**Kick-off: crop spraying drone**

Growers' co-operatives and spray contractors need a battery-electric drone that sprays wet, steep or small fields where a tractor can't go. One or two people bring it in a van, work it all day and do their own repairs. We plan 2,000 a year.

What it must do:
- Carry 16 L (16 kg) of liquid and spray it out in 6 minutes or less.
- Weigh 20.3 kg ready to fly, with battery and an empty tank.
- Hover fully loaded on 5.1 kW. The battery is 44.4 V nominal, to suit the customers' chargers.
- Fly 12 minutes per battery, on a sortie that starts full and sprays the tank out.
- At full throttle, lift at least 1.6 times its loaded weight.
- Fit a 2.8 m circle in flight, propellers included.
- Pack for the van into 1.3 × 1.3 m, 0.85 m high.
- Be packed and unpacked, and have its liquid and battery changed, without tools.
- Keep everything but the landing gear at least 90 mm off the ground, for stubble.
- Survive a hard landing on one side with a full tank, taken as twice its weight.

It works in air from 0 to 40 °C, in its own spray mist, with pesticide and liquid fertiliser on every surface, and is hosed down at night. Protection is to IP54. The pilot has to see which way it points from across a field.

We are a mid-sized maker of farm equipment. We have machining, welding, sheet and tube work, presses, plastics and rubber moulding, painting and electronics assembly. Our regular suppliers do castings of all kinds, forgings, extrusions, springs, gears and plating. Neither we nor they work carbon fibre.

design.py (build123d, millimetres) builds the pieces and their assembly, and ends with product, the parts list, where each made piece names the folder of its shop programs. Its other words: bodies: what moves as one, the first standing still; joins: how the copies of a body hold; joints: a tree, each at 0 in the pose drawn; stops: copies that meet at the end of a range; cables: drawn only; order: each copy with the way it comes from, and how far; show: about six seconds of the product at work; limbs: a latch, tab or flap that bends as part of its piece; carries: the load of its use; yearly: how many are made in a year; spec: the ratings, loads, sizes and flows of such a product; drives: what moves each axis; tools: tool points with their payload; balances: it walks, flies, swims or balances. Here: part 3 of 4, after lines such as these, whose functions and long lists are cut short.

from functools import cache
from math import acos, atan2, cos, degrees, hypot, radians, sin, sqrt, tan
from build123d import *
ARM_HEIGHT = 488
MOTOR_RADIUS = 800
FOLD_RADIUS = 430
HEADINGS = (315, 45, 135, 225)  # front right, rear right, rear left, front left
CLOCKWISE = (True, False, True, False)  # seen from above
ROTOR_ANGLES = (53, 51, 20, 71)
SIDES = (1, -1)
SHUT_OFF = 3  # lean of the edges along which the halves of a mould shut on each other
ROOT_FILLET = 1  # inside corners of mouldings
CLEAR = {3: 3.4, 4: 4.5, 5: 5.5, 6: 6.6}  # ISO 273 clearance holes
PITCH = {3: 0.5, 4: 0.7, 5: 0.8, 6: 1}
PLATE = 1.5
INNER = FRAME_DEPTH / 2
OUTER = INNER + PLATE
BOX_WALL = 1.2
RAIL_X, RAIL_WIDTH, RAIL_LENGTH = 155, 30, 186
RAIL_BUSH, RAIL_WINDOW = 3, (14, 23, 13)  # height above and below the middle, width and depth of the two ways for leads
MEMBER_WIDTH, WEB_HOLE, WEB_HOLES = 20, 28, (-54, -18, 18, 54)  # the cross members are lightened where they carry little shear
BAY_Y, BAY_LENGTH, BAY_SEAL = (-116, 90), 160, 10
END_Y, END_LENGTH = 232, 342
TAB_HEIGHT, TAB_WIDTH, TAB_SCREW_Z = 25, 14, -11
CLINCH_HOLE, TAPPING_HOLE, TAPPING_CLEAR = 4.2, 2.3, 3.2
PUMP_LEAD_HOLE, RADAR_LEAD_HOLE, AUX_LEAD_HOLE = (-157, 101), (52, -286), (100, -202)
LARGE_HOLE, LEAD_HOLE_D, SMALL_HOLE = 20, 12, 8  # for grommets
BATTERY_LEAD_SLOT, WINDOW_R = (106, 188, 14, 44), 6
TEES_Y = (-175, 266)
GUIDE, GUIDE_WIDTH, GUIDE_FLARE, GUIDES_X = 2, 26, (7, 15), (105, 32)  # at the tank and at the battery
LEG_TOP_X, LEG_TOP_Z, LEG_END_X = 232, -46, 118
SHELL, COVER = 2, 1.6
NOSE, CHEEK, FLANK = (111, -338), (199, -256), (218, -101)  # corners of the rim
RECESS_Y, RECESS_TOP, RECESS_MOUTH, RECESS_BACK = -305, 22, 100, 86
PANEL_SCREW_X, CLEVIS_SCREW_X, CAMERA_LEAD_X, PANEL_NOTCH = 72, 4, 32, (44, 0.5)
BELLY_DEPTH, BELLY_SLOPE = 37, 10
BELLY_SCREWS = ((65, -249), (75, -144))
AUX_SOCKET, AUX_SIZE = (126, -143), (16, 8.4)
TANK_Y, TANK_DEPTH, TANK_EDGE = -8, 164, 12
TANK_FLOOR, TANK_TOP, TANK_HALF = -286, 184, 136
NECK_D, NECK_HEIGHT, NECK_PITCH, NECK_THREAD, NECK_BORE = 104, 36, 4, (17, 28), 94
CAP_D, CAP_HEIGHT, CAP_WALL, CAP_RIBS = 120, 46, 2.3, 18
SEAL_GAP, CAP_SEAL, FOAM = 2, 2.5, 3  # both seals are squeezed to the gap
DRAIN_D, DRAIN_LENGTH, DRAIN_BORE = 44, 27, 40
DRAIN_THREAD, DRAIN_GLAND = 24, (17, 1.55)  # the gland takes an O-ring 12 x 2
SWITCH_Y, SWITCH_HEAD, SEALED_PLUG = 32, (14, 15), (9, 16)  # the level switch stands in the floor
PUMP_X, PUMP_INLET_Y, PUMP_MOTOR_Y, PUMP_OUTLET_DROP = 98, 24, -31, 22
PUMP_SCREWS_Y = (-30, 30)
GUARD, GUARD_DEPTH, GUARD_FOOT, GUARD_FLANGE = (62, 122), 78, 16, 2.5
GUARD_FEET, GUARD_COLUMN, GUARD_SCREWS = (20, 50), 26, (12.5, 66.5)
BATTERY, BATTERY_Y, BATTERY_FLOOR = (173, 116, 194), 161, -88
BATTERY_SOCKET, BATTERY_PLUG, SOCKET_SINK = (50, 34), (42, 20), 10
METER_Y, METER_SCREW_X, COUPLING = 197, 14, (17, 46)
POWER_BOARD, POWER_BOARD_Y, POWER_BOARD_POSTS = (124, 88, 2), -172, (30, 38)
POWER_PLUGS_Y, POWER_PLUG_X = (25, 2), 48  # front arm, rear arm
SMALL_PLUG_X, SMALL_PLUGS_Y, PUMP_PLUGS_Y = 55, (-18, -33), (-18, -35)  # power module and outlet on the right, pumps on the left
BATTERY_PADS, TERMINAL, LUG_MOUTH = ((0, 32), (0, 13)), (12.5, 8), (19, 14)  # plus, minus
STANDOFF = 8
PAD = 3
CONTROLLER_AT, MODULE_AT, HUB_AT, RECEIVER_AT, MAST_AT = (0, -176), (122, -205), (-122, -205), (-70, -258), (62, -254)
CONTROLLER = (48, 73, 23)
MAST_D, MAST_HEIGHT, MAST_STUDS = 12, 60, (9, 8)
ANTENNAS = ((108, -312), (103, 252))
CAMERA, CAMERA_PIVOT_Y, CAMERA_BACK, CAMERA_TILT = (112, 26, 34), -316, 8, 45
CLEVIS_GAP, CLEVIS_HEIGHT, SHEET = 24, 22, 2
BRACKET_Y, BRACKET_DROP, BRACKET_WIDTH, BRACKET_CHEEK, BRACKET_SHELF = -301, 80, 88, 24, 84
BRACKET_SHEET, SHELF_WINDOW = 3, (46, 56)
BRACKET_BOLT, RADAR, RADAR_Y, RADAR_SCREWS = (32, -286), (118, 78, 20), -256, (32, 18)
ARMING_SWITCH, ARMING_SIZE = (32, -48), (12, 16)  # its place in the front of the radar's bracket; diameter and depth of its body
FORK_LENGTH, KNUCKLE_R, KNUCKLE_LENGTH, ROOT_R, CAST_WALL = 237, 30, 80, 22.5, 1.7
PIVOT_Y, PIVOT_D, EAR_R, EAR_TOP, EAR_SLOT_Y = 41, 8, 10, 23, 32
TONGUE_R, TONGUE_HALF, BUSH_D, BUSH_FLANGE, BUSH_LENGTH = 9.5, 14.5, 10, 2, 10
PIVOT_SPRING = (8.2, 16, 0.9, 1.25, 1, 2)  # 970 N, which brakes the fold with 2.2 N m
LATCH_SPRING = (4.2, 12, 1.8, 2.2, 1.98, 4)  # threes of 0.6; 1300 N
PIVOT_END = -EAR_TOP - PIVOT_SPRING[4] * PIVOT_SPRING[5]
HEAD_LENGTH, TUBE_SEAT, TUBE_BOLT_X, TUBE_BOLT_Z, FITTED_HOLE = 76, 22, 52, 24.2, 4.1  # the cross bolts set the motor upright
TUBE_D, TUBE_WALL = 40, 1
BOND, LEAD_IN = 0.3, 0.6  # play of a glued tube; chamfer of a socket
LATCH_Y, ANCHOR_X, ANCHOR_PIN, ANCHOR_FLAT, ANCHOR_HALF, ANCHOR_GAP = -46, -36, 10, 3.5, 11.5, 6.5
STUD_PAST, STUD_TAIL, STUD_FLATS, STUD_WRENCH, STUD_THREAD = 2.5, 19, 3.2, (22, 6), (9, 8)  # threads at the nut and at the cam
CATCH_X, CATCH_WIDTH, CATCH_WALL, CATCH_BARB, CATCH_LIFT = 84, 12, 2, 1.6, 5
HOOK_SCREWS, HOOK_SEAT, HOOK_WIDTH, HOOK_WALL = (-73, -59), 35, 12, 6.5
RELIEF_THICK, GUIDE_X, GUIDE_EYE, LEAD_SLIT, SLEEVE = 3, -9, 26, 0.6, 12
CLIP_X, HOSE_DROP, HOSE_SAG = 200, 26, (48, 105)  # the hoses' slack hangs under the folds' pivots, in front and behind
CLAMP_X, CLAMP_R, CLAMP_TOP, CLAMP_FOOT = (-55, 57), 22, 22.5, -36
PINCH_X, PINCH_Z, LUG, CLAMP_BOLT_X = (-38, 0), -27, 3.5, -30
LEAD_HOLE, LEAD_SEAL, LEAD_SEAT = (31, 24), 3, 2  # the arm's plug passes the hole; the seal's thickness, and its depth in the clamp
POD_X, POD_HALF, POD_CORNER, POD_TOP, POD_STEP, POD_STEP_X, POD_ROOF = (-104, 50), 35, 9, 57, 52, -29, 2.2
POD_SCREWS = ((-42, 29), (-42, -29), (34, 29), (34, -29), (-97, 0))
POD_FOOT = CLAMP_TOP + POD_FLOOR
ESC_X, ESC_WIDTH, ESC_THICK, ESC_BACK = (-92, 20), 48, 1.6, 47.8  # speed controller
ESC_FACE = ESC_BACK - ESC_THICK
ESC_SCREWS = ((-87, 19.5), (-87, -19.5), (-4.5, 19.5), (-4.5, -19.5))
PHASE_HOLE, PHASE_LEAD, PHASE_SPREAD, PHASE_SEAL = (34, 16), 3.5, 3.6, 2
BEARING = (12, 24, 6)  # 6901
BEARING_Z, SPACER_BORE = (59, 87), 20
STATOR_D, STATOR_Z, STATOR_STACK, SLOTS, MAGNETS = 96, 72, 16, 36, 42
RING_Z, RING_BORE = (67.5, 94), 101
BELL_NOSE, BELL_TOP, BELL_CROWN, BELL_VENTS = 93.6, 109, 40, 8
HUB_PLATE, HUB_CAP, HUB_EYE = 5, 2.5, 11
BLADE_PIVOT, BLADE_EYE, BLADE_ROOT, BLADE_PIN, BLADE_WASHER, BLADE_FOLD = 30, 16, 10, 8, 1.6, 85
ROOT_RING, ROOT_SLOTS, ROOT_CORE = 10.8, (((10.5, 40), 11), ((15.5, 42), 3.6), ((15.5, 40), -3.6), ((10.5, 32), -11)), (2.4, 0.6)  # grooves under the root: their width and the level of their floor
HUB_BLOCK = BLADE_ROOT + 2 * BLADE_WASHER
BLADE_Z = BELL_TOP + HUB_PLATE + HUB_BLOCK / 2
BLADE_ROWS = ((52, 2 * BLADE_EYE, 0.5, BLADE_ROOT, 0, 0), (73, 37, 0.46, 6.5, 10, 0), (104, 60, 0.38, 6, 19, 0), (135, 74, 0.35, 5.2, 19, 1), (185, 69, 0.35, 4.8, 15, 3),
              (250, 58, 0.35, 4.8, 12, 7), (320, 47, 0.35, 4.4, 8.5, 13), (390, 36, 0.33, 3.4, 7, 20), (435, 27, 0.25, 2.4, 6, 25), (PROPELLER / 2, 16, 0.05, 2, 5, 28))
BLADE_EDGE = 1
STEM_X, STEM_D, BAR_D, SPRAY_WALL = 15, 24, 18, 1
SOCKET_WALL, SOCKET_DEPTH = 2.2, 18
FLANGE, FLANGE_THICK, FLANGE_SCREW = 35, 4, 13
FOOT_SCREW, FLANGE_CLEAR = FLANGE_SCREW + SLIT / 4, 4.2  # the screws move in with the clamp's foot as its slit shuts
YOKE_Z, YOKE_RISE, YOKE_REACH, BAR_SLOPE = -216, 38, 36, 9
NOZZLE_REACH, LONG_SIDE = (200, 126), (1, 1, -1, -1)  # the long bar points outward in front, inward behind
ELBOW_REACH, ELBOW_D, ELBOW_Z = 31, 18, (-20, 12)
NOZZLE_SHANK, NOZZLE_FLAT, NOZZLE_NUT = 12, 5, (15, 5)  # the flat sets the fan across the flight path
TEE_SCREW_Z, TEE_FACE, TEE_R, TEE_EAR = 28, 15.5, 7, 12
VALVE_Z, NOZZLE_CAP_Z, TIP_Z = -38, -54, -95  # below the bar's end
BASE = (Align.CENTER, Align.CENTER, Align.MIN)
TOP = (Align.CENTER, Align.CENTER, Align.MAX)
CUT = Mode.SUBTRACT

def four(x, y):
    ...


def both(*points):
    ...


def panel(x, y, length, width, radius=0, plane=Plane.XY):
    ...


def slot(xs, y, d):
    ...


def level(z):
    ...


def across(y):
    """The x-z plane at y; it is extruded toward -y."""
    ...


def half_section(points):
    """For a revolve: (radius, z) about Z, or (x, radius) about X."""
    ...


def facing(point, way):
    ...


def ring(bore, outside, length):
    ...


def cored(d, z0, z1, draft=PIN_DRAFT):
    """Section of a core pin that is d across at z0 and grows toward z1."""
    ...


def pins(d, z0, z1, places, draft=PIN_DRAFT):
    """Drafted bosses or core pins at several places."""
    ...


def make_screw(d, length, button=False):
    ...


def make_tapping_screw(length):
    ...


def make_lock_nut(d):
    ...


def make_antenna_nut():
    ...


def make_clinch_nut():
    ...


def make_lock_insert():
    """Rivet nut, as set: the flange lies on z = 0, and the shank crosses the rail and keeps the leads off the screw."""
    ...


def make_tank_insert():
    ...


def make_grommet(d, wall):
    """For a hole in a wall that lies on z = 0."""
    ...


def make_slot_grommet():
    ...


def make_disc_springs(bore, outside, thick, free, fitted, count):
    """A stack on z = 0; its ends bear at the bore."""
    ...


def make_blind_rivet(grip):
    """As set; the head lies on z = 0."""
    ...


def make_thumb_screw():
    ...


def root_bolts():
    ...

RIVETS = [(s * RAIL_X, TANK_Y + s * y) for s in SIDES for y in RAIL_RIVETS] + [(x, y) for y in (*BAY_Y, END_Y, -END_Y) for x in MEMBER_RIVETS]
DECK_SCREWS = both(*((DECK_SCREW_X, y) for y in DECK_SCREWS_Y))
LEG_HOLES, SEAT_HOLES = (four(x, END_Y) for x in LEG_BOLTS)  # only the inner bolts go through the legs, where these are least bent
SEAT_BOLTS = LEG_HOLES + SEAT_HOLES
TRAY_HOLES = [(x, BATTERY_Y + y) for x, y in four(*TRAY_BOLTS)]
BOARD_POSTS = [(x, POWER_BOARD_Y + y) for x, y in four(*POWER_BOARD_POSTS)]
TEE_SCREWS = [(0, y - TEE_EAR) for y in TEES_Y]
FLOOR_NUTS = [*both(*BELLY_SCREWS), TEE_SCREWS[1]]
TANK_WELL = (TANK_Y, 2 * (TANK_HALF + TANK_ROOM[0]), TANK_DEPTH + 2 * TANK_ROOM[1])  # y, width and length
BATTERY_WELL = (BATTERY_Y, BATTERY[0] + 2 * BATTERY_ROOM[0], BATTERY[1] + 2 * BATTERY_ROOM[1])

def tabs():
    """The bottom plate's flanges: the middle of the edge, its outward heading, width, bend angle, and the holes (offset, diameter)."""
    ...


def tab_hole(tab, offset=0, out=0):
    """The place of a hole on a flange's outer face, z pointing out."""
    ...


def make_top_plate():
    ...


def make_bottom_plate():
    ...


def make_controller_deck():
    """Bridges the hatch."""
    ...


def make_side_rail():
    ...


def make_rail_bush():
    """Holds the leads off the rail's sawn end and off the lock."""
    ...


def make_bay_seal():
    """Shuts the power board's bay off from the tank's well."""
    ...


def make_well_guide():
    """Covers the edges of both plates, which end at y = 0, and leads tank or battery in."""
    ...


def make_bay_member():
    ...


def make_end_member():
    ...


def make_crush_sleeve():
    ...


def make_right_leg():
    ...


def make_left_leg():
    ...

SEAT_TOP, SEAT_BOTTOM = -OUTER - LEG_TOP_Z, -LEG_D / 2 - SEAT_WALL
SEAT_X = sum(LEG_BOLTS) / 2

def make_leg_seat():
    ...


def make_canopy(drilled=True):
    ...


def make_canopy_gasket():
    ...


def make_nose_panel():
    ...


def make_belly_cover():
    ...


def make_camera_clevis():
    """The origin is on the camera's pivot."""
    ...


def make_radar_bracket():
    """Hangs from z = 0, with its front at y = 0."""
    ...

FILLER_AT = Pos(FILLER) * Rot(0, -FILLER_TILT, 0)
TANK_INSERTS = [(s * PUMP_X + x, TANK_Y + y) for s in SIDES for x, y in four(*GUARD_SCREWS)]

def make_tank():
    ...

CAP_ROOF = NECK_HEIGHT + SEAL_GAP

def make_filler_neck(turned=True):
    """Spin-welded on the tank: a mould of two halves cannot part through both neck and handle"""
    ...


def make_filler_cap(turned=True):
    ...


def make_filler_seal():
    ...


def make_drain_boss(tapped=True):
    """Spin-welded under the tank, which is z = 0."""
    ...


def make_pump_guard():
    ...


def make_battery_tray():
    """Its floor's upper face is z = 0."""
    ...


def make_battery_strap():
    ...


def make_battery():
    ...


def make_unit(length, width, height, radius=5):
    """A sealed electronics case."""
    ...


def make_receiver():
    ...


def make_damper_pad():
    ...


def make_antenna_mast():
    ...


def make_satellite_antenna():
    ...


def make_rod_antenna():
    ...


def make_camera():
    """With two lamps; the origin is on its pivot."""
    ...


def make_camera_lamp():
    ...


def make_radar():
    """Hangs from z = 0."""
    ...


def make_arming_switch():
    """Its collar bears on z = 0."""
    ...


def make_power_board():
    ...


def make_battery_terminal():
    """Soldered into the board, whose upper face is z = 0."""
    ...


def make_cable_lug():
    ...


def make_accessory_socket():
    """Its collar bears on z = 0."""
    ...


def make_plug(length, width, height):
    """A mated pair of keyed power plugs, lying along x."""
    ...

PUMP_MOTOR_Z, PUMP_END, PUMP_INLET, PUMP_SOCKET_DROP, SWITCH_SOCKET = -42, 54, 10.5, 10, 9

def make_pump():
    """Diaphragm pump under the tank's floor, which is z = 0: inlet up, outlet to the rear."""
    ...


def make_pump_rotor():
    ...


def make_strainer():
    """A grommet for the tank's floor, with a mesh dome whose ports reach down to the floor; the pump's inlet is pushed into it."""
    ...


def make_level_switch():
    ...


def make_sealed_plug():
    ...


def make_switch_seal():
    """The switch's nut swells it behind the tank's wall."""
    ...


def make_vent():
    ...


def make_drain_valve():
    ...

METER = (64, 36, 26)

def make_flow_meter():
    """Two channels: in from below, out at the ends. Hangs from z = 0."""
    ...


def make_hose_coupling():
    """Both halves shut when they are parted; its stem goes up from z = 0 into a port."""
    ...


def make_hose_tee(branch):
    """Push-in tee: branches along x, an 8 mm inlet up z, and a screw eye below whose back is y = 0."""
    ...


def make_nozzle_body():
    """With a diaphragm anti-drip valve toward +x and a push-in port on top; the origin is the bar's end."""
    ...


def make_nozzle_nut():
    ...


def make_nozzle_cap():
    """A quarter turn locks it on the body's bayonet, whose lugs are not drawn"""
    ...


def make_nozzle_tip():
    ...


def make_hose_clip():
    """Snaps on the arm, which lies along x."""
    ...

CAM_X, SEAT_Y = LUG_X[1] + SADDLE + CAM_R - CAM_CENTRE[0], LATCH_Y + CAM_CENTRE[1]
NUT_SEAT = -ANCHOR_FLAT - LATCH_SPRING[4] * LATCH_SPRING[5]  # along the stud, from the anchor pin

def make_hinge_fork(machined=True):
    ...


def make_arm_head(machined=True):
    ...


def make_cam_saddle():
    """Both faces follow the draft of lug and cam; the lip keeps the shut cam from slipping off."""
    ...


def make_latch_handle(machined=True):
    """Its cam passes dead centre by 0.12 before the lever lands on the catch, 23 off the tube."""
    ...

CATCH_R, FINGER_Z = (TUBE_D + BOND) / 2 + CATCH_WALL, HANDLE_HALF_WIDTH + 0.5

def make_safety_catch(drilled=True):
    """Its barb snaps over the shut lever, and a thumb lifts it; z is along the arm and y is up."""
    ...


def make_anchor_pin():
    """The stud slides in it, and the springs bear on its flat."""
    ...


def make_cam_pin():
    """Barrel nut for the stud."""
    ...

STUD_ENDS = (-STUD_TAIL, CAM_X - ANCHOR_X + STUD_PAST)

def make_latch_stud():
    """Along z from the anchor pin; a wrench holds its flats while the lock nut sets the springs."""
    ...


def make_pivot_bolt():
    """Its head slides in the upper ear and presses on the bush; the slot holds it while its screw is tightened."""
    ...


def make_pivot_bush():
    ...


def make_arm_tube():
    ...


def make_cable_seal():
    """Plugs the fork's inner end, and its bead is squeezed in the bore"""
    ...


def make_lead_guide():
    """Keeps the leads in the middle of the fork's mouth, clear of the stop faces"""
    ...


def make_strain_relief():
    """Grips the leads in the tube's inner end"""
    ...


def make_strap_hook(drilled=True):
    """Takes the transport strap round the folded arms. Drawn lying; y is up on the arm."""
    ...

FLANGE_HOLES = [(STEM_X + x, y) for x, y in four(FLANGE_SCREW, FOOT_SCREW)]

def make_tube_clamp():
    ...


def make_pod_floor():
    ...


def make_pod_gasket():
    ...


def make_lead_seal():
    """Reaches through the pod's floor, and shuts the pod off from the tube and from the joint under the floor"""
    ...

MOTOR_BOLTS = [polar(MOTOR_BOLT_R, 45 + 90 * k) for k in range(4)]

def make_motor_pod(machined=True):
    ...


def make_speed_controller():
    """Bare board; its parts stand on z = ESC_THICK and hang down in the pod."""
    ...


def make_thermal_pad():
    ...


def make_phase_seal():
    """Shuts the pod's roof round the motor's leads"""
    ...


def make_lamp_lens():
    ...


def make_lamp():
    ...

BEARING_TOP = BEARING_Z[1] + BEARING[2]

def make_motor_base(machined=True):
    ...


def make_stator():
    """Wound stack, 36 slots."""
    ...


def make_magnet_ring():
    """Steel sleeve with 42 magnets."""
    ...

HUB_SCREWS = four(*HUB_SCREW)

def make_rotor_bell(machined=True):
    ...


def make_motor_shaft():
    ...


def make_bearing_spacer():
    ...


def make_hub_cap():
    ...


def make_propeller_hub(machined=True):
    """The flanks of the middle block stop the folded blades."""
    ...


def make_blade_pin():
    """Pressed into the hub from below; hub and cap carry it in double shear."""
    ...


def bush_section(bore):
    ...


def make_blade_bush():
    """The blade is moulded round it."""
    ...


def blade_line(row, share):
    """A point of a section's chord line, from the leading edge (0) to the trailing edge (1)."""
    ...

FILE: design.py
def blade_section(row):
    """An aerofoil with blunt edges and its mass well forward, against flutter; the first row is the flat root."""
    shares = (0, 0.04, 0.13, 0.3, 0.55, 0.8, 1)
    flat = row is BLADE_ROWS[0]
    fullness = [1] * 7 if flat else (0, 0.55, 0.9, 1, 0.68, 0.28, 0)
    sides = [[blade_line(row, s) + Vector(0, 0, way * (BLADE_EDGE / 2 + f * (row[3] - BLADE_EDGE) * (0.5 if flat else part))) for s, f in zip(shares, fullness)] for way, part in ((1, 0.8), (-1, 0.2))]
    upper, lower = sides
    return Face(Wire([Edge.make_spline(upper, parameters=list(shares)), Edge.make_line(upper[-1], lower[-1]), Edge.make_spline(lower, parameters=list(shares)), Edge.make_line(lower[0], upper[0])]))


@cache
def root_cores():
    """Grooves in the underside leave ribs of an even wall"""
    (width, floor), depth = ROOT_CORE, BLADE_ROOT / 2 + 2
    with BuildPart() as part:
        revolve(half_section([(ROOT_RING + s * (width / 2 + grow), z) for s, grow, z in ((1, 0, floor), (-1, 0, floor), (-1, 0.15, -depth), (1, 0.15, -depth))]), Axis.Z)
        for xs, y in ROOT_SLOTS:
            extrude(level(floor) * slot(xs, y, width), -floor - depth, taper=-1)
    return part.part


def make_blade_ccw():
    """The origin is on its pivot."""
    neck = BLADE_ROWS[0][0] - BLADE_PIVOT
    with BuildPart() as part:
        loft([blade_section(row) for row in BLADE_ROWS], ruled=True)
        with BuildSketch():
            Circle(BLADE_EYE)
            add(panel(neck / 2, 0, neck, 2 * BLADE_EYE))
        extrude(amount=BLADE_ROOT / 2, both=True)
        revolve(bush_section(0), Axis.Z, mode=CUT)
        add(root_cores(), mode=CUT)
    return part.part


def make_blade_cw():
    with BuildPart() as part:
        add(make_blade_ccw())
        mirror(about=Plane.XZ, mode=Mode.REPLACE)
    return part.part


# ================================================================ spray bar
STEM_TOP = CLAMP_FOOT - FLANGE_THICK + 1
STEM_LENGTH = STEM_TOP - (YOKE_Z + YOKE_RISE - SOCKET_DEPTH)
BAR_LENGTHS = [reach / cos(radians(BAR_SLOPE)) - YOKE_REACH - ELBOW_REACH + 2 * SOCKET_DEPTH for reach in NOZZLE_REACH]
STEM_BOLT_Z, STEM_SLIT, STEM_SOCKET = -14.5, (2, 14), STEM_D / 2 + SOCKET_WALL + 0.15


def make_stem_flange(drilled=True):
    """Hangs from z = 0; the bolt that draws its slit socket shut lies on a diagonal, so that one flange serves both hands."""
    r, depth = STEM_D / 2 + SOCKET_WALL, SOCKET_DEPTH + FLANGE_THICK - 1
    with BuildPart() as part:
        extrude(panel(0, 0, FLANGE, FLANGE, 4), -FLANGE_THICK, taper=1)
        add(pins(2 * r, -depth, -1, [(0, 0)], 1))
        revolve(cored(STEM_D + 0.1, SOCKET_DEPTH + ROOT_FILLET - depth, -depth, 0.55), Axis.Z, mode=CUT)
        fillet([e for e in part.edges() if e.is_closed and e.center().Z > 1 - depth], ROOT_FILLET)
        revolve(cored(STEM_D, 1.5 - depth, -depth, 25), Axis.Z, mode=CUT)
        extrude(Rot(0, 0, 45) * panel(0, 0, STEM_SLIT[0], FLANGE, plane=level(-depth)), STEM_SLIT[1], taper=1, mode=CUT)
        with Locations(*four(FLANGE_SCREW, FLANGE_SCREW)):
            Hole(FLANGE_CLEAR / 2)
        if drilled:
            with Locations(facing((0, 0, STEM_BOLT_Z), (1, 1, 0))):
                Hole(CLEAR[3] / 2)
    return part.part


STEM_HOLES = ((CLAMP_FOOT + STEM_BOLT_Z - STEM_TOP, CLEAR[3]), (YOKE_Z + TEE_SCREW_Z - STEM_TOP, TAPPING_HOLE))


def make_spray_stem():
    """Hangs from z = 0."""
    with BuildPart() as part:
        Cylinder(STEM_D / 2, STEM_LENGTH, align=TOP)
        Hole(STEM_D / 2 - SPRAY_WALL)
        for z, d in STEM_HOLES:
            with Locations(facing((0, 0, z), (0, 1, 0))):
                Hole(d / 2)
    return part.part


def make_long_bar():
    return ring(BAR_D - 2 * SPRAY_WALL, BAR_D, BAR_LENGTHS[0])


def make_short_bar():
    return ring(BAR_D - 2 * SPRAY_WALL, BAR_D, BAR_LENGTHS[1])


def bar_way(side):
    """z runs down a bar from the yoke's centre."""
    return Rot(0, side * (90 + BAR_SLOPE), 0)


def yoke_body(wall=SOCKET_WALL):
    """Round the three tubes; with no wall, the room for them."""
    def sleeve(d, reach, root):
        r, seat, end = (d + BOND) / 2 + wall, reach - SOCKET_DEPTH, reach + (0 if wall else 3)
        return half_section([*root, (r - 1.2, seat - 0.6 - wall), (r, seat - wall), (r, end), (0, end)])
    waist = (BAR_D + BOND) / 2 - 1.2 + wall
    mitre = -waist * tan(radians(BAR_SLOPE))
    with BuildPart() as part:
        revolve(sleeve(STEM_D, YOKE_RISE, [(0, 0), (waist - 1.5, 0), (waist + 2, 11 - wall)]), Axis.Z)
        for s in SIDES:
            revolve(bar_way(s) * sleeve(BAR_D, YOKE_REACH, [(0, mitre), (waist, mitre)]), Axis(bar_way(s)))
    return part.part


def yoke_skin():
    with BuildPart() as part:
        add(yoke_body())
        add([Rot(-90, 0, 0) * boss for boss in pins(9, TEE_FACE, 0, [(0, -TEE_SCREW_Z)])])
        split(bisect_by=Plane.XZ, keep=Keep.BOTTOM)
        for socket, reach in ((Rot(), YOKE_RISE), *((bar_way(s), YOKE_REACH) for s in SIDES)):
            split(bisect_by=Plane(socket * Pos(0, 0, reach) * Rot(-SHUT_OFF, 0, 0)), keep=Keep.BOTTOM)
    return part.part


def make_yoke_shell():
    """Two of them close round the stem and the bars."""
    with BuildPart() as part:
        add(yoke_skin())
        add(yoke_body(0), mode=CUT)
        add([Rot(-90, 0, 0) * pin for pin in pins(TAPPING_CLEAR, TEE_FACE, 0, [(0, -TEE_SCREW_Z)], 1)], mode=CUT)
    return part.part


ELBOW_WAY = Rot(0, BAR_SLOPE - 90, 0)  # z runs up the bar from the elbow's centre


def elbow_core():
    """It draws out level; the socket is drilled to the bar's slope."""
    drop, seat = (ELBOW_REACH - SOCKET_DEPTH / 2) * sin(radians(BAR_SLOPE)), ELBOW_REACH - SOCKET_DEPTH
    with BuildPart() as part:
        add(pins(BAR_D - 3.9, seat + 1.2, ELBOW_REACH + 20, [(drop, 0)], 0.8) + pins(6, seat - 3, seat + 2, [(drop / 2, 0)], 20))
    return Rot(0, -90, 0) * part.part


def nozzle_shank(play=0):
    with BuildSketch(level(ELBOW_Z[0])) as sketch:
        Circle(NOZZLE_SHANK / 2 + play)
        with Locations((NOZZLE_FLAT + play, 0)):
            Rectangle(4, NOZZLE_SHANK, align=(Align.MIN, Align.CENTER), mode=CUT)
    return sketch.sketch


def make_nozzle_elbow(drilled=True):
    low, high = ELBOW_Z
    r, seat = (BAR_D + BOND) / 2, ELBOW_REACH - SOCKET_DEPTH
    with BuildPart() as part:
        with Locations((0, 0, low)):
            Cylinder(ELBOW_D / 2, high - low, align=BASE)
        revolve(ELBOW_WAY * half_section([(0, 0), (ELBOW_D / 2 - 2, 0), (ELBOW_D / 2 - 1.5, seat - 3), (r + SOCKET_WALL, seat), (r + SOCKET_WALL, ELBOW_REACH - 0.3), (0, ELBOW_REACH + 0.8)]), Axis(ELBOW_WAY))
        extrude(nozzle_shank(0.08), high - low, taper=-0.55, mode=CUT)
        if drilled:
            revolve(ELBOW_WAY * half_section([(0, seat - r / tan(radians(59))), (r, seat), (r, 2 * ELBOW_REACH), (0, 2 * ELBOW_REACH)]), Axis(ELBOW_WAY), mode=CUT)
        else:
            add(elbow_core(), mode=CUT)
    return part.part


# ================================================================ places
FLIP = Rot(180, 0, 0)
ALONG_X = Rot(0, 90, 0)
BODY = Pos(0, 0, ARM_HEIGHT)
FOLDS = [BODY * Rot(0, 0, h) * Pos(FOLD_RADIUS, 0, 0) for h in HEADINGS]
CATCHES = [fold * Location(Plane.YZ.offset(CATCH_X)) for fold in FOLDS]
MOTORS = [BODY * Rot(0, 0, h) * Pos(MOTOR_RADIUS, 0, 0) for h in HEADINGS]
ROTORS = [m * Rot(0, 0, a - h) for m, a, h in zip(MOTORS, ROTOR_ANGLES, HEADINGS)]
STEMS = [m * Pos(STEM_X, 0, 0) * Rot(0, 0, (0 if h > 180 else 180) - h) for m, h in zip(MOTORS, HEADINGS)]
BLADES = [r * Rot(0, 0, a) * Pos(BLADE_PIVOT, 0, BLADE_Z) for r in ROTORS for a in (0, 180)]
BARS = [[stem * Pos(0, 0, YOKE_Z) * Rot(0, 0, 90 - 90 * s * side) for stem, side in zip(STEMS, LONG_SIDE)] for s in SIDES]  # the long ones, the short ones
NOZZLES = [bars[k] * Pos(reach, 0, -reach * tan(radians(BAR_SLOPE))) for k in range(4) for bars, reach in zip(BARS, NOZZLE_REACH)]
PUMPS = [BODY * Pos(s * PUMP_X, TANK_Y, TANK_FLOOR) for s in SIDES]
TRAY = BODY * Pos(0, BATTERY_Y, BATTERY_FLOOR)
BOARD = BODY * Pos(0, POWER_BOARD_Y, STANDOFF - OUTER)
CAMERA_AT = BODY * Pos(0, CAMERA_PIVOT_Y, TAB_SCREW_Z)
DRAIN = BODY * Pos(0, TANK_Y, TANK_FLOOR)
SWITCH_AT = BODY * Pos(0, SWITCH_Y, TANK_FLOOR) * FLIP
PUMP_BACK, PUMP_PORT_Z = TANK_Y + PUMP_END, TANK_FLOOR - PUMP_OUTLET_DROP
TANK_SOCKETS = [*both((PUMP_X, PUMP_BACK, PUMP_PORT_Z - PUMP_SOCKET_DROP)), (0, SWITCH_Y + SWITCH_HEAD[0] / 2, TANK_FLOOR - SWITCH_SOCKET)]
RAILS = [BODY * Pos(0, TANK_Y, 0) * Rot(0, 0, a) * Pos(0, -RAIL_X, 0) for a in (90, 270)]
GUIDES = [BODY * Pos(0, y, 0) * Rot(0, 0, a) * Pos(s * x, -length / 2, 0) for (y, _, length), x in zip((TANK_WELL, BATTERY_WELL), GUIDES_X) for a in (0, 180) for s in SIDES]
TERMINALS = [BOARD * Pos(*pad, POWER_BOARD[2]) for pad in BATTERY_PADS]
TEES_Z, METER_Z = (-OUTER - BELLY_DEPTH, -OUTER), BATTERY_FLOOR - PLATE  # the front tee hangs outside the belly cover, away from the electrics
METER_INLETS = both((20, METER_Y, METER_Z - METER[2] - 12))
TAB_NUTS = [(tab, offset) for tab in tabs() for offset, d in tab[4] if d == CLINCH_HOLE]
BRACKET_FLOOR = -OUTER - BRACKET_DROP


def lay(part, frames, *places):
    """A copy at each place in each frame."""
    return [frame * place * part for frame in frames for place in places or [Pos()]]


def spots(points, z, turn=Rot()):
    return [Pos(x, y, z) * turn for x, y in points]


if __name__ == "__main__":
    assembly = Compound(children=[
        BODY * Pos(0, 0, -OUTER) * make_bottom_plate(),  # Bottom plate-1
        BODY * Pos(0, 0, INNER) * make_top_plate(),  # Top plate-1
        *lay(make_side_rail(), RAILS),  # Side rail
        *lay(make_rail_bush(), RAILS, *(Rot(0, 0, a) * Location(Plane.YZ.offset(RAIL_LENGTH / 2 - RAIL_BUSH)) for a in (0, 180))),  # Rail bush
        *lay(make_bay_member(), [BODY], *(Pos(0, y, 0) for y in BAY_Y)),  # Bay member
        BODY * Location(across(BAY_Y[0] + MEMBER_WIDTH / 2 + BAY_SEAL)) * make_bay_seal(),  # Bay seal-1
        *lay(make_well_guide(), GUIDES),  # Well guide
        *lay(make_end_member(), [BODY], *(Pos(0, s * END_Y, 0) for s in SIDES)),  # End member
        *lay(make_blind_rivet(PLATE + BOX_WALL), [BODY], *spots(RIVETS, OUTER), *spots(RIVETS, -OUTER, FLIP)),  # Frame rivet
        *lay(make_crush_sleeve(), [BODY], *spots(SEAT_BOLTS, BOX_WALL - INNER)),  # Crush sleeve
        *lay(make_screw(5, 60), [BODY], *spots(root_bolts(), OUTER)),  # Fork bolt
        *lay(make_lock_nut(5), [BODY], *spots(root_bolts(), -OUTER, FLIP)),  # Fork nut
        *lay(make_clinch_nut(), [BODY], *(tab_hole(tab, offset, -PLATE) * FLIP for tab, offset in TAB_NUTS), *spots(FLOOR_NUTS, -INNER), *spots(DECK_SCREWS, INNER, FLIP)),  # Clinch nut
        BODY * make_right_leg(),  # Right leg-1
        BODY * make_left_leg(),  # Left leg-1
        *lay(make_leg_seat(), [BODY], *(Pos(x, y, LEG_TOP_Z) * Rot(0, 0, 0 if x > 0 else 180) for x, y in four(SEAT_X, END_Y))),  # Leg seat
        *lay(make_screw(5, 60), [BODY], *spots(SEAT_HOLES, OUTER)),  # Seat bolt
        *lay(make_screw(5, 95), [BODY], *spots(LEG_HOLES, OUTER)),  # Leg bolt
        *lay(make_lock_nut(5), [BODY], *spots(LEG_HOLES, LEG_TOP_Z + SEAT_BOTTOM, FLIP)),  # Leg nut
        BODY * make_canopy(),  # Canopy-1
        BODY * Pos(0, FLANK[1] - 5, OUTER) * make_canopy_gasket(),  # Canopy gasket-1
        BODY * make_nose_panel(),  # Nose panel-1
        *lay(make_screw(3, 6, True), [BODY], *(tab_hole(tab, offset, SHELL) for tab, offset in TAB_NUTS[:6])),  # Cover screw
        BODY * Pos(0, 0, -OUTER) * make_belly_cover(),  # Belly cover-1
        *lay(make_screw(3, 6), [BODY], *spots(both(*BELLY_SCREWS), -OUTER - SHELL, FLIP)),  # Belly screw
        BODY * Pos(*AUX_SOCKET, -OUTER - BELLY_DEPTH) * make_accessory_socket(),  # Accessory socket-1
        CAMERA_AT * make_camera_clevis(),  # Camera clevis-1

        *lay(make_screw(3, 6, True), [BODY], *(tab_hole(tab, offset, SHEET) for tab, offset in TAB_NUTS[6:])),  # Clevis screw
        CAMERA_AT * make_camera(),  # Camera-1
        *lay(make_camera_lamp(), [CAMERA_AT], *(facing((x, -CAMERA_BACK - CAMERA[1], 0), (0, -1, 0)) for x in (36, -36))),  # Camera lamp
        CAMERA_AT * facing((CLEVIS_GAP / 2 + SHEET, 0, 0), (1, 0, 0)) * make_screw(4, 35),  # Camera bolt-1
        CAMERA_AT * facing((-CLEVIS_GAP / 2 - SHEET, 0, 0), (-1, 0, 0)) * make_lock_nut(4),  # Camera nut-1
        BODY * Pos(0, BRACKET_Y, -OUTER) * make_radar_bracket(),  # Radar bracket-1
        *lay(make_screw(4, 12), [BODY], *spots(both(BRACKET_BOLT), -INNER)),  # Bracket screw
        *lay(make_lock_nut(4), [BODY], *spots(both(BRACKET_BOLT), -OUTER - BRACKET_SHEET, FLIP)),  # Bracket nut
        BODY * Pos(0, RADAR_Y, BRACKET_FLOOR) * make_radar(),  # Radar-1
        BODY * facing((ARMING_SWITCH[0], BRACKET_Y, ARMING_SWITCH[1] - OUTER), (0, -1, 0)) * make_arming_switch(),  # Arming switch-1
        *lay(make_screw(3, 8), [BODY * Pos(0, RADAR_Y, 0)], *spots(four(*RADAR_SCREWS), BRACKET_FLOOR + BRACKET_SHEET)),  # Radar screw
        BODY * Pos(*PUMP_LEAD_HOLE, -OUTER) * make_grommet(LARGE_HOLE, PLATE),  # Pump lead grommet-1
        *lay(make_grommet(LEAD_HOLE_D, PLATE), [BODY], *spots((RADAR_LEAD_HOLE, AUX_LEAD_HOLE), -OUTER)),  # Floor grommet
        *lay(make_grommet(LEAD_HOLE_D, BOX_WALL), [BODY], *(facing((x, END_Y + s * (MEMBER_WIDTH / 2 - BOX_WALL), 0), (0, s, 0)) for s in SIDES for x, _ in both(ANTENNAS[1]))),  # Member grommet
        BODY * facing((CAMERA_LEAD_X, RECESS_Y + SHELL + PLATE, TAB_SCREW_Z), (0, -1, 0)) * make_grommet(SMALL_HOLE, PLATE),  # Camera lead grommet-1
        BODY * Pos(*BATTERY_LEAD_SLOT[:2], INNER) * make_slot_grommet(),  # Battery lead grommet-1
        *lay(make_rod_antenna(), [BODY], *spots(both(*ANTENNAS), -OUTER)),  # Rod antenna
        *lay(make_antenna_nut(), [BODY], *spots(both(*ANTENNAS), -INNER)),  # Antenna nut
        *lay(ring(3, CLINCH_HOLE, STANDOFF), [BODY], *spots(BOARD_POSTS, -OUTER)),  # Standoff
        BOARD * make_power_board(),  # Power board-1
        *lay(make_screw(3, 8), [BOARD], *spots(four(*POWER_BOARD_POSTS), POWER_BOARD[2])),  # Power board screw
        *lay(make_plug(40, 21, 10.5), [BOARD], *(Pos(s * POWER_PLUG_X, y, POWER_BOARD[2]) * Rot(0, 0, 90 - 90 * s) for s in SIDES for y in POWER_PLUGS_Y)),  # Arm plug
        *lay(make_plug(28, 10, 5.2), [BOARD], *(Pos(SMALL_PLUG_X, y, POWER_BOARD[2]) for y in SMALL_PLUGS_Y)),  # Small plug
        *lay(make_plug(28, 13.5, 5.2), [BOARD], *(Pos(-SMALL_PLUG_X, y, POWER_BOARD[2]) * Rot(0, 0, 180) for y in PUMP_PLUGS_Y)),  # Pump plug
        *lay(make_battery_terminal(), TERMINALS),  # Battery terminal
        *lay(make_cable_lug(), TERMINALS, Pos(0, 0, TERMINAL[1])),  # Cable lug
        *lay(make_screw(6, 8, True), TERMINALS, Pos(0, 0, TERMINAL[1] + 2)),  # Terminal screw
        BODY * Pos(0, 0, OUTER) * make_controller_deck(),  # Controller deck-1
        *lay(make_screw(3, 6, True), [BODY], *spots(DECK_SCREWS, OUTER + PLATE)),  # Deck screw
        *lay(make_damper_pad(), [BODY], Pos(*CONTROLLER_AT, OUTER + PLATE), *spots((MODULE_AT, HUB_AT, RECEIVER_AT), OUTER)),  # Damper pad
        BODY * Pos(*CONTROLLER_AT, OUTER + PLATE + PAD) * make_unit(*CONTROLLER),  # Flight controller-1
        BODY * Pos(*MODULE_AT, OUTER + PAD) * make_unit(54, 34, 15),  # Power module-1
        BODY * Pos(*HUB_AT, OUTER + PAD) * make_unit(52, 38, 16),  # Bus hub-1
        BODY * Pos(*RECEIVER_AT, OUTER + PAD) * make_receiver(),  # Receiver-1
        BODY * Pos(*MAST_AT, OUTER) * make_antenna_mast(),  # Antenna mast-1
        BODY * Pos(*MAST_AT, INNER) * FLIP * make_lock_nut(5),  # Mast nut-1
        BODY * Pos(*MAST_AT, OUTER + MAST_HEIGHT) * make_satellite_antenna(),  # Satellite antenna-1
        TRAY * make_battery_tray(),  # Battery tray-1
        *lay(make_screw(4, 10), [BODY], *spots(TRAY_HOLES, -OUTER - PLATE, FLIP)),  # Tray screw
        *lay(make_lock_nut(4), [BODY], *spots(TRAY_HOLES, -INNER)),  # Tray nut
        TRAY * make_battery(),  # Battery-1
        TRAY * make_battery_strap(),  # Battery strap-1
        TRAY * Pos(*BATTERY_SOCKET, BATTERY[2] - SOCKET_SINK) * make_unit(*(size + 0.06 for size in BATTERY_PLUG), 28, 4),  # Battery plug-1
        BODY * Pos(0, METER_Y, METER_Z) * make_flow_meter(),  # Flow meter-1
        *lay(make_hose_coupling(), [BODY], *(Pos(port) for port in METER_INLETS)),  # Hose coupling
        *lay(make_screw(4, 8, True), [BODY], *spots(both((METER_SCREW_X, METER_Y)), BATTERY_FLOOR)),  # Meter screw
        *lay(make_hose_tee(8.1), [BODY], *(Pos(0, y, z) * Rot(-90, 0, 0) for y, z in zip(TEES_Y, TEES_Z))),  # Main tee
        BODY * Pos(*TEE_SCREWS[0], TEES_Z[0] - 5) * FLIP * make_tapping_screw(13),  # Front tee screw-1
        BODY * Pos(*TEE_SCREWS[1], TEES_Z[1] - 5) * FLIP * make_screw(3, 10),  # Main tee screw-1
        BODY * make_tank(),  # Tank-1
        *lay(make_lock_insert(), RAILS, facing((0, -RAIL_WIDTH / 2, 0), (0, -1, 0))),  # Lock insert
        *lay(make_thumb_screw(), RAILS, facing((0, -RAIL_WIDTH / 2 - 1, 0), (0, -1, 0))),  # Lock screw
        BODY * FILLER_AT * make_filler_neck(),  # Filler neck-1
        BODY * FILLER_AT * make_filler_cap(),  # Filler cap-1
        BODY * FILLER_AT * Pos(0, 0, CAP_ROOF - CAP_SEAL) * make_filler_seal(),  # Filler seal-1
        BODY * FILLER_AT * Pos(0, 0, CAP_ROOF + CAP_WALL) * make_vent(),  # Vent-1
        DRAIN * make_drain_boss(),  # Drain boss-1
        DRAIN * Pos(0, 0, DRAIN_GLAND[1] / 2 - DRAIN_LENGTH) * Torus(7, 1),  # Drain seal-1
        DRAIN * Pos(0, 0, -DRAIN_LENGTH) * make_drain_valve(),  # Drain valve-1
        SWITCH_AT * make_level_switch(),  # Level switch-1
        SWITCH_AT * make_switch_seal(),  # Switch seal-1
        *lay(make_tank_insert(), [BODY], *spots(TANK_INSERTS, TANK_FLOOR, FLIP)),  # Tank insert
        *lay(make_strainer(), PUMPS, Pos(0, PUMP_INLET_Y, 0)),  # Strainer
        *lay(make_pump_guard(), PUMPS),  # Pump guard
        *lay(make_screw(4, 10, True), PUMPS, *spots(four(*GUARD_SCREWS), -GUARD_FLANGE, FLIP)),  # Guard screw
        *lay(make_pump(), PUMPS),  # Pump
        *lay(ring(6.5, 9.4, 6), PUMPS, facing((0, PUMP_END + 8, -PUMP_OUTLET_DROP), (0, 1, 0))),  # Hose clamp
        *lay(make_sealed_plug(), [BODY], *(facing(socket, (0, 1, 0)) for socket in TANK_SOCKETS)),  # Sealed plug
        *lay(make_pump_rotor(), PUMPS, Pos(0, PUMP_MOTOR_Y, PUMP_MOTOR_Z)),  # Pump rotor
        *lay(make_screw(4, 10, True), PUMPS, *spots([(0, y) for y in PUMP_SCREWS_Y], -GUARD_DEPTH, FLIP)),  # Pump screw
        *lay(make_hinge_fork(), FOLDS),  # Hinge fork
        *lay(make_cable_seal(), FOLDS, Pos(-FORK_LENGTH, 0, 0) * ALONG_X),  # Cable seal
        *lay(make_lead_guide(), FOLDS, Pos(GUIDE_X, 0, 0) * ALONG_X),  # Lead guide
        *lay(make_strap_hook(), FOLDS[1:3], Pos(0, 0, HOOK_SEAT) * Rot(90, 0, 0)),  # Strap hook
        *lay(make_screw(4, 12, True), FOLDS[1:3], *spots([(x, 0) for x in HOOK_SCREWS], HOOK_SEAT + HOOK_WALL)),  # Hook screw
        *lay(make_pivot_bolt(), FOLDS, Pos(0, PIVOT_Y, 0)),  # Pivot bolt
        *lay(make_disc_springs(*PIVOT_SPRING), FOLDS, Pos(0, PIVOT_Y, PIVOT_END)),  # Pivot spring
        *lay(ring(5.3, 10, 1), FOLDS, Pos(0, PIVOT_Y, PIVOT_END - 1)),  # Pivot washer
        *lay(make_screw(5, 10, True), FOLDS, Pos(0, PIVOT_Y, PIVOT_END - 1) * FLIP),  # Pivot screw
        *lay(make_anchor_pin(), FOLDS, Pos(ANCHOR_X, LATCH_Y, 0)),  # Anchor pin
        *lay(make_latch_stud(), FOLDS, Pos(ANCHOR_X, LATCH_Y, 0) * ALONG_X),  # Latch stud
        *lay(make_disc_springs(*LATCH_SPRING), FOLDS, Pos(ANCHOR_X + NUT_SEAT, LATCH_Y, 0) * ALONG_X),  # Latch spring
        *lay(make_lock_nut(4), FOLDS, Pos(ANCHOR_X + NUT_SEAT, LATCH_Y, 0) * ALONG_X * FLIP),  # Latch nut
        *lay(make_cam_pin(), FOLDS, Pos(CAM_X, LATCH_Y, 0)),  # Cam pin
        *lay(make_latch_handle(), FOLDS, Pos(CAM_X, LATCH_Y, 0)),  # Latch handle
        *lay(make_arm_head(), FOLDS),  # Arm head
        *lay(make_cam_saddle(), FOLDS),  # Cam saddle
        *lay(make_pivot_bush(), FOLDS, Pos(0, PIVOT_Y, TONGUE_HALF), Pos(0, PIVOT_Y, -TONGUE_HALF) * FLIP),  # Pivot bush
        *lay(make_arm_tube(), FOLDS, Pos(TUBE_SEAT, 0, 0)),  # Arm tube
        *lay(make_safety_catch(), CATCHES),  # Safety catch
        *lay(make_blind_rivet(CATCH_R - TUBE_D / 2 + TUBE_WALL + 0.2), CATCHES, Pos(CATCH_R, 0, 0) * ALONG_X),  # Catch rivet
        *lay(make_strain_relief(), FOLDS, Pos(TUBE_SEAT + 1, 0, 0) * ALONG_X),  # Strain relief
        *lay(make_screw(4, 55), FOLDS, Pos(TUBE_BOLT_X, 0, TUBE_BOLT_Z)),  # Tube bolt
        *lay(make_lock_nut(4), FOLDS, Pos(TUBE_BOLT_X, 0, -TUBE_BOLT_Z) * FLIP),  # Tube nut
        *lay(make_hose_clip(), FOLDS, Pos(CLIP_X, 0, 0)),  # Hose clip
        *lay(make_tube_clamp(), MOTORS),  # Tube clamp
        *lay(make_screw(4, 16), MOTORS, *(facing((x, -LUG, PINCH_Z), (0, -1, 0)) for x in PINCH_X)),  # Pinch screw
        *lay(make_lock_nut(4), MOTORS, *(Pos(x, LUG, PINCH_Z) * Rot(-90, 0, 0) for x in PINCH_X)),  # Pinch nut
        *lay(make_screw(4, 50), MOTORS, facing((CLAMP_BOLT_X, -CLAMP_R, 0), (0, -1, 0))),  # Clamp bolt
        *lay(make_lock_nut(4), MOTORS, facing((CLAMP_BOLT_X, CLAMP_R, 0), (0, 1, 0))),  # Clamp nut
        *lay(make_lead_seal(), MOTORS, Pos(LEAD_HOLE[0], 0, CLAMP_TOP - LEAD_SEAT)),  # Lead seal
        *lay(make_lamp_lens(), MOTORS, Pos(CLAMP_X[1], 0, 0) * ALONG_X),  # Lamp lens
        *lay(make_lamp(), MOTORS, Pos(CLAMP_X[1], 0, 0) * ALONG_X),  # Arm lamp
        *lay(make_pod_floor(), MOTORS, Pos(0, 0, CLAMP_TOP)),  # Pod floor
        *lay(make_pod_gasket(), MOTORS, Pos(0, 0, POD_FOOT)),  # Pod gasket
        *lay(make_motor_pod(), MOTORS),  # Motor pod
        *lay(make_screw(3, 10), MOTORS, *spots(POD_SCREWS[:4], CLAMP_TOP - 2.5, FLIP)),  # Pod screw
        *lay(make_screw(3, 8, True), MOTORS, *spots(POD_SCREWS[4:], CLAMP_TOP, FLIP)),  # Floor screw
        *lay(make_thermal_pad(), MOTORS, Pos(0, 0, ESC_BACK)),  # Thermal pad
        *lay(make_phase_seal(), MOTORS, Pos(PHASE_HOLE[0], 0, POD_TOP - PHASE_SEAL)),  # Phase seal
        *lay(make_speed_controller(), MOTORS, Pos(0, 0, ESC_BACK) * FLIP),  # Speed controller
        *lay(make_screw(3, 5), MOTORS, *spots(ESC_SCREWS, ESC_FACE, FLIP)),  # Controller screw
        *lay(make_motor_base(), MOTORS),  # Motor base
        *lay(make_screw(4, 10), MOTORS, *spots(MOTOR_BOLTS, POD_TOP - POD_ROOF, FLIP)),  # Motor screw
        *lay(make_stator(), MOTORS, Pos(0, 0, STATOR_Z)),  # Stator
        *lay(ring(15.9, *BEARING[1:]), MOTORS, *(Pos(0, 0, z) for z in BEARING_Z)),  # Bearing outer ring
        *lay(ring(BEARING[0], 15.8, BEARING[2]), MOTORS, *(Pos(0, 0, z) for z in BEARING_Z)),  # Bearing inner ring
        *lay(make_bearing_spacer(), MOTORS, Pos(0, 0, BEARING_Z[0] + BEARING[2])),  # Bearing spacer
        *lay(ring(12.2, 15.7, BELL_NOSE - BEARING_TOP), MOTORS, Pos(0, 0, BEARING_TOP)),  # Preload washer
        *lay(make_motor_shaft(), ROTORS),  # Motor shaft
        *lay(ring(5.3, 15, 1.2), ROTORS, Pos(0, 0, BEARING_Z[0] - 1.2)),  # Shaft washer
        *lay(make_screw(5, 10, True), ROTORS, Pos(0, 0, BEARING_Z[0] - 1.2) * FLIP),  # Shaft screw
        *lay(make_rotor_bell(), ROTORS),  # Rotor bell
        *lay(make_magnet_ring(), ROTORS, Pos(0, 0, RING_Z[0])),  # Magnet ring
        *lay(make_propeller_hub(), ROTORS, Pos(0, 0, BELL_TOP)),  # Propeller hub
        *lay(make_hub_cap(), ROTORS, Pos(0, 0, BLADE_Z + HUB_BLOCK / 2)),  # Hub cap
        *lay(make_screw(4, 30, True), ROTORS, *spots(HUB_SCREWS, BLADE_Z + HUB_BLOCK / 2 + HUB_CAP)),  # Hub screw
        *lay(make_blade_pin(), BLADES, Pos(0, 0, BELL_TOP - BLADE_Z)),  # Blade pin
        *lay(ring(5.3, 10, 1), BLADES, Pos(0, 0, HUB_BLOCK / 2 + HUB_CAP)),  # Blade screw washer
        *lay(make_screw(5, 10, True), BLADES, Pos(0, 0, HUB_BLOCK / 2 + HUB_CAP + 1)),  # Blade screw
        *lay(ring(8.4, 16, BLADE_WASHER), BLADES, Pos(0, 0, -HUB_BLOCK / 2), Pos(0, 0, BLADE_ROOT / 2)),  # Blade washer
        *lay(make_blade_bush(), BLADES),  # Blade bush
        *lay(make_blade_cw(), [b for k, b in enumerate(BLADES) if CLOCKWISE[k // 2]]),  # Blade CW
        *lay(make_blade_ccw(), [b for k, b in enumerate(BLADES) if not CLOCKWISE[k // 2]]),  # Blade CCW
        *lay(make_stem_flange(), STEMS, Pos(0, 0, CLAMP_FOOT) * Rot(0, 0, 45)),  # Stem flange
        *lay(make_screw(3, 8, True), MOTORS, *spots(FLANGE_HOLES, CLAMP_FOOT - FLANGE_THICK, FLIP)),  # Flange screw
        *lay(make_spray_stem(), STEMS, Pos(0, 0, STEM_TOP)),  # Spray stem
        *lay(make_screw(3, 35), STEMS, facing((0, STEM_SOCKET, CLAMP_FOOT + STEM_BOLT_Z), (0, 1, 0))),  # Stem screw
        *lay(make_lock_nut(3), STEMS, facing((0, -STEM_SOCKET, CLAMP_FOOT + STEM_BOLT_Z), (0, -1, 0))),  # Stem nut
        *lay(make_yoke_shell(), STEMS, Pos(0, 0, YOKE_Z), Pos(0, 0, YOKE_Z) * Rot(0, 0, 180)),  # Yoke shell
        *lay(make_tapping_screw(6.5), STEMS, facing((0, -TEE_FACE, YOKE_Z + TEE_SCREW_Z), (0, -1, 0))),  # Yoke screw
        *lay(make_hose_tee(6.1), STEMS, Pos(0, TEE_FACE, YOKE_Z + TEE_SCREW_Z + TEE_EAR)),  # Nozzle tee
        *lay(make_tapping_screw(13), STEMS, facing((0, TEE_FACE + 5, YOKE_Z + TEE_SCREW_Z), (0, 1, 0))),  # Tee screw
        *lay(make_long_bar(), BARS[0], bar_way(1) * Pos(0, 0, YOKE_REACH - SOCKET_DEPTH)),  # Long bar
        *lay(make_short_bar(), BARS[1], bar_way(1) * Pos(0, 0, YOKE_REACH - SOCKET_DEPTH)),  # Short bar
        *lay(make_nozzle_elbow(), NOZZLES),  # Nozzle elbow
        *lay(make_nozzle_body(), NOZZLES),  # Nozzle body
        *lay(make_nozzle_nut(), NOZZLES, Pos(0, 0, ELBOW_Z[1])),  # Nozzle nut
        *lay(make_nozzle_tip(), NOZZLES, Pos(0, 0, NOZZLE_CAP_Z)),  # Nozzle tip
        *lay(make_nozzle_cap(), NOZZLES, Pos(0, 0, NOZZLE_CAP_Z)),  # Nozzle cap
    ])


# ================================================================ product
def made(name, material, finish, **more):
    return {name: {"folder": name.lower().replace(" ", "_"), "material": material, "finish": finish, **more}}


def thread(d, pitch, a, b, male=False):
    return {"male": male, "d": d, "pitch": pitch, "from": list(a), "to": list(b)}


def unit(name, finish, material, grams, **more):
    return {"bought": name, "finish": finish, "material": material, "grams": grams, **more}


def spot(frame, *point):
    return [round(v, 3) for v in (frame * Pos(*point)).position]


def way(frame, *direction):
    return [round(v, 5) for v in (frame * Pos(*direction)).position - frame.position]


BLACK, DARK, RUBBER, RED, WHITE = "#17181b paint", "#1b1c20 plastic", "black rubber", "#d8142a plastic", "#eceee8 plastic"
ANODISED = "#17181b anodised"
DIE_CAST, WROUGHT, EXTRUDED, NYLON, STAINLESS = "aluminium A380", "aluminium 6061-T6", "aluminium 6063-T6", "PA6-GF30", "stainless steel 303"
NECK_ENDS = [(0, 0, z) for z in NECK_THREAD]
# Each screw that goes into a tapped hole, and the latch stud, has a locking patch (DIN 267-27); the sizes name them plain
STANDARD = {
    "ISO4762 M3x5": ["Controller screw"], "ISO4762 M3x6": ["Belly screw"], "ISO4762 M3x8": ["Radar screw", "Power board screw"], "ISO4762 M3x10": ["Main tee screw", "Pod screw"],
    "ISO4762 M3x35": ["Stem screw"], "ISO4762 M4x10": ["Tray screw", "Motor screw"], "ISO4762 M4x12": ["Bracket screw"], "ISO4762 M4x16": ["Pinch screw"], "ISO4762 M4x35": ["Camera bolt"],
    "ISO4762 M4x50": ["Clamp bolt"], "ISO4762 M4x55": ["Tube bolt"], "ISO4762 M5x60": ["Fork bolt", "Seat bolt"], "ISO4762 M5x95": ["Leg bolt"], "ISO7380 M3x6": ["Cover screw", "Deck screw", "Clevis screw"],
    "ISO7380 M3x8": ["Floor screw", "Flange screw"], "ISO7380 M4x8": ["Meter screw"], "ISO7380 M4x10": ["Guard screw", "Pump screw"], "ISO7380 M4x12": ["Hook screw"], "ISO7380 M4x30": ["Hub screw"],
    "ISO7380 M5x10": ["Shaft screw", "Blade screw", "Pivot screw"], "ISO7380 M6x8": ["Terminal screw"], "ISO10511 M3": ["Stem nut"],
    "ISO10511 M4": ["Camera nut", "Bracket nut", "Tray nut", "Tube nut", "Pinch nut", "Clamp nut", "Latch nut"], "ISO7040 M5": ["Fork nut", "Leg nut", "Mast nut"],
    "ISO4035 M6x0.75": ["Antenna nut"], "CLINCH M3": ["Clinch nut"], "STANDOFF M3x8": ["Standoff"], "INSERT M4x8": ["Tank insert"], "NYLON M8": ["Blade washer"], "ISO7089 M5": ["Blade screw washer", "Pivot washer"],
    "TAPPING 2.9x6.5": ["Yoke screw"], "TAPPING 2.9x13": ["Tee screw", "Front tee screw"], "BEARING 6901": ["Bearing outer ring", "Bearing inner ring"], "ORING 12x2": ["Drain seal"],
}
MOTOR = "frameless outrunner motor 9616, 100 rpm/V, 36 slots 42 poles, 44.4 V, 45 A, 80 A peak"
PUMP = "diaphragm pump with brushless motor and controller with pulse input, 44.4 V 60 W, 5 L/min, 0.35 MPa, IP67"
NOZZLE = "spray nozzle with keyed shank and nut, anti-drip valve, strainer, bayonet cap and 110-01 fan tip"
SWITCH = "float level switch with EPDM compression seal, 5 V"
CAMERA_UNIT = "FPV camera with two lamps, 12 V 6 W, IP67"
PIECES = {
    **made("Bottom plate", "aluminium 5052-H32", ANODISED), **made("Top plate", WROUGHT, ANODISED), **made("Side rail", EXTRUDED, ANODISED), **made("Bay member", EXTRUDED, ANODISED),
    **made("End member", EXTRUDED, ANODISED), **made("Right leg", WROUGHT, BLACK), **made("Left leg", WROUGHT, BLACK), **made("Leg seat", EXTRUDED, ANODISED), **made("Canopy", "ASA", RED), **made("Nose panel", "ASA", RED),
    **made("Crush sleeve", EXTRUDED, "aluminium"), **made("Controller deck", WROUGHT, ANODISED), **made("Phase seal", "rubber EPDM", RUBBER), **made("Blade pin", STAINLESS, "stainless steel"),
    **made("Canopy gasket", "foam", RUBBER), **made("Belly cover", "ASA", DARK), **made("Camera clevis", "aluminium 5052-H32", ANODISED), **made("Radar bracket", "aluminium 5052-H32", "#2b2c30 paint"),
    **made("Power board", "FR4", "black plastic"), **made("Damper pad", "foam", RUBBER), **made("Battery tray", "aluminium 5052-H32", ANODISED),
    **made("Antenna mast", WROUGHT, ANODISED, threads=[thread(5, 0.8, (0, 0, 0), (0, 0, -MAST_STUDS[0]), True), thread(5, 0.8, (0, 0, MAST_HEIGHT), (0, 0, MAST_HEIGHT + MAST_STUDS[1]), True)]),
    **made("Tank", "HDPE", WHITE), **made("Filler neck", "HDPE", WHITE, threads=[thread(NECK_D, NECK_PITCH, *NECK_ENDS, True)]),
    **made("Filler cap", "PP", DARK, threads=[thread(NECK_D, NECK_PITCH, *NECK_ENDS)]), **made("Filler seal", "rubber EPDM", RUBBER), **made("Drain boss", "HDPE", DARK), **made("Pump guard", "PP", DARK),
    **made("Hinge fork", DIE_CAST, BLACK), **made("Arm head", DIE_CAST, BLACK), **made("Latch handle", DIE_CAST, BLACK), **made("Cable seal", "rubber EPDM", RUBBER), **made("Strap hook", DIE_CAST, BLACK),
    **made("Pivot bolt", STAINLESS, "stainless steel"), **made("Pivot bush", "acetal (POM)", "white plastic"),
    **made("Anchor pin", STAINLESS, "stainless steel"), **made("Cam pin", STAINLESS, "stainless steel", threads=[thread(4, PITCH[4], (-4, 0, 0), (4, 0, 0))]),
    **made("Latch stud", STAINLESS, "stainless steel", threads=[thread(4, PITCH[4], (0, 0, end), (0, 0, end + s * length), True) for length, end, s in zip(STUD_THREAD, STUD_ENDS, SIDES)]),
    **made("Arm tube", WROUGHT, ANODISED), **made("Strain relief", "rubber EPDM", RUBBER), **made("Tube clamp", EXTRUDED, "aluminium"), **made("Lamp lens", "PC", "#5fe89a plastic"), **made("Pod floor", "aluminium 5052-H32", "aluminium"),
    **made("Motor pod", DIE_CAST, "#c9ccd0 paint"), **made("Thermal pad", "silicone", "grey rubber"), **made("Speed controller", "FR4", "green plastic"), **made("Motor base", DIE_CAST, BLACK),
    **made("Bearing spacer", WROUGHT, "aluminium"), **made("Motor shaft", STAINLESS, "stainless steel"), **made("Rotor bell", DIE_CAST, "#c9ccd0 paint"), **made("Propeller hub", DIE_CAST, BLACK),
    **made("Hub cap", "aluminium 5052-H32", ANODISED), **made("Blade CW", NYLON, DARK), **made("Blade CCW", NYLON, DARK), **made("Stem flange", NYLON, DARK), **made("Spray stem", EXTRUDED, ANODISED),
    **made("Yoke shell", NYLON, DARK), **made("Long bar", EXTRUDED, ANODISED), **made("Short bar", EXTRUDED, ANODISED), **made("Nozzle elbow", NYLON, DARK),
    **made("Cam saddle", "acetal (POM)", DARK), **made("Safety catch", "acetal (POM)", DARK), **made("Lead guide", "ASA", DARK), **made("Lead seal", "rubber EPDM", RUBBER), **made("Pod gasket", "foam", RUBBER),
    **made("Blade bush", "brass C360", "brass"), **made("Rail bush", "rubber EPDM", RUBBER), **made("Bay seal", "foam", RUBBER), **made("Well guide", "ASA", DARK),
    # Screws, nuts and washers are stainless A2, against the spray
    **{name: {"bought": size, **({"material": "stainless steel 304"} if size.startswith(("ISO", "TAPPING")) else {})} for size, names in STANDARD.items() for name in names},
    "Stator": unit(MOTOR, "copper", "steel", 470), "Magnet ring": unit(MOTOR, BLACK, "steel", 200),
    "Preload washer": unit("wave washer 12.2 x 15.7, free height 1.4", "steel", "stainless spring steel 301", 0.3, flexible=True),
    "Latch spring": unit("disc springs 12 x 4.2 x 0.6, 51CrV4 with zinc flake, four threes in series, free height 8.8", "zinc steel", "spring steel", 5.7),
    "Pivot spring": unit("disc springs 16 x 8.2 x 0.9, two in series, free height 2.5", "stainless steel", "stainless spring steel 301", 2.1),
    "Shaft washer": unit("washer ISO 7093 5.3 x 15 x 1.2", "stainless steel", "stainless steel 304", 1.4),
    "Arm lamp": unit("LED lamp module, green, 12 V 1 W", "green plastic", "PC", 5),
    "Battery": unit("lithium polymer pack 12S 18 Ah 44.4 V, with protection circuit, fuse and thermistor", "#2a2c30 plastic", "PC", 5000),
    "Battery plug": unit("anti-spark plug QS9L, keyed, 160 A, 300 A peak", DARK, "PA6", 42),
    "Battery strap": unit("hook-and-loop strap 25 mm", "black fabric", "fabric", 18, flexible=True),
    "Arm plug": unit("plug and socket XT90PW, keyed, 45 A, 90 A peak", "#f2b814 plastic", "PA6", 15), "Small plug": unit("plug and socket XT30PW, keyed", "#f2b814 plastic", "PA6", 3),
    "Pump plug": unit("plug and socket MR30PW, 3 poles, keyed", "#f2b814 plastic", "PA6", 4), "Cable lug": unit("tube lug 16 mm2 for M6, 45 degrees, tinned", "tin", "copper", 6),
    "Battery terminal": unit("solder terminal M6, tinned, 160 A, 300 A peak", "tin", "brass", 7, threads=[thread(6, PITCH[6], (0, 0, TERMINAL[1]), (0, 0, 0.8))]),
    "Accessory socket": unit("press-in panel socket XT30, keyed", "#f2b814 plastic", "PA6", 4),
    "Arming switch": unit("press-in latching switch for a 12 mm hole, IP67", RED, "PA6", 5),
    "Flight controller": unit("flight controller with gyroscopes, accelerometers and barometer, 5 V 5 W", DARK, "aluminium", 87),
    "Power module": unit("power module 44.4 V to 5 V 3 A and 12 V 3 A, fused", DARK, "aluminium", 41), "Bus hub": unit("CAN bus hub, 12 V, with 12 V outlets and 5 V sensor ports", DARK, "ABS", 35),
    "Receiver": unit("radio and video receiver with fan and 12 V camera port, 12 V 8 W", DARK, "aluminium", 74),
    "Satellite antenna": unit("satellite antenna with compass, 5 V", DARK, "ABS", 45, threads=[thread(5, 0.8, (0, 0, 1.5), (0, 0, 9))]),
    "Rod antenna": unit("rod antenna 2.4 GHz with M6 x 0.75 bulkhead stud", DARK, "TPE", 18, threads=[thread(6, 0.75, (0, 0, 0), (0, 0, 9), True)]),
    "Camera": unit(CAMERA_UNIT, DARK, "PC", 70), "Camera lamp": unit(CAMERA_UNIT, "white plastic", "PC", 3),
    "Radar": unit("height radar 24 GHz, 12 V 2 W, IP67", DARK, "PC", 130, threads=[thread(3, 0.5, (x, y, 0), (x, y, -8)) for x, y in four(*RADAR_SCREWS)]),
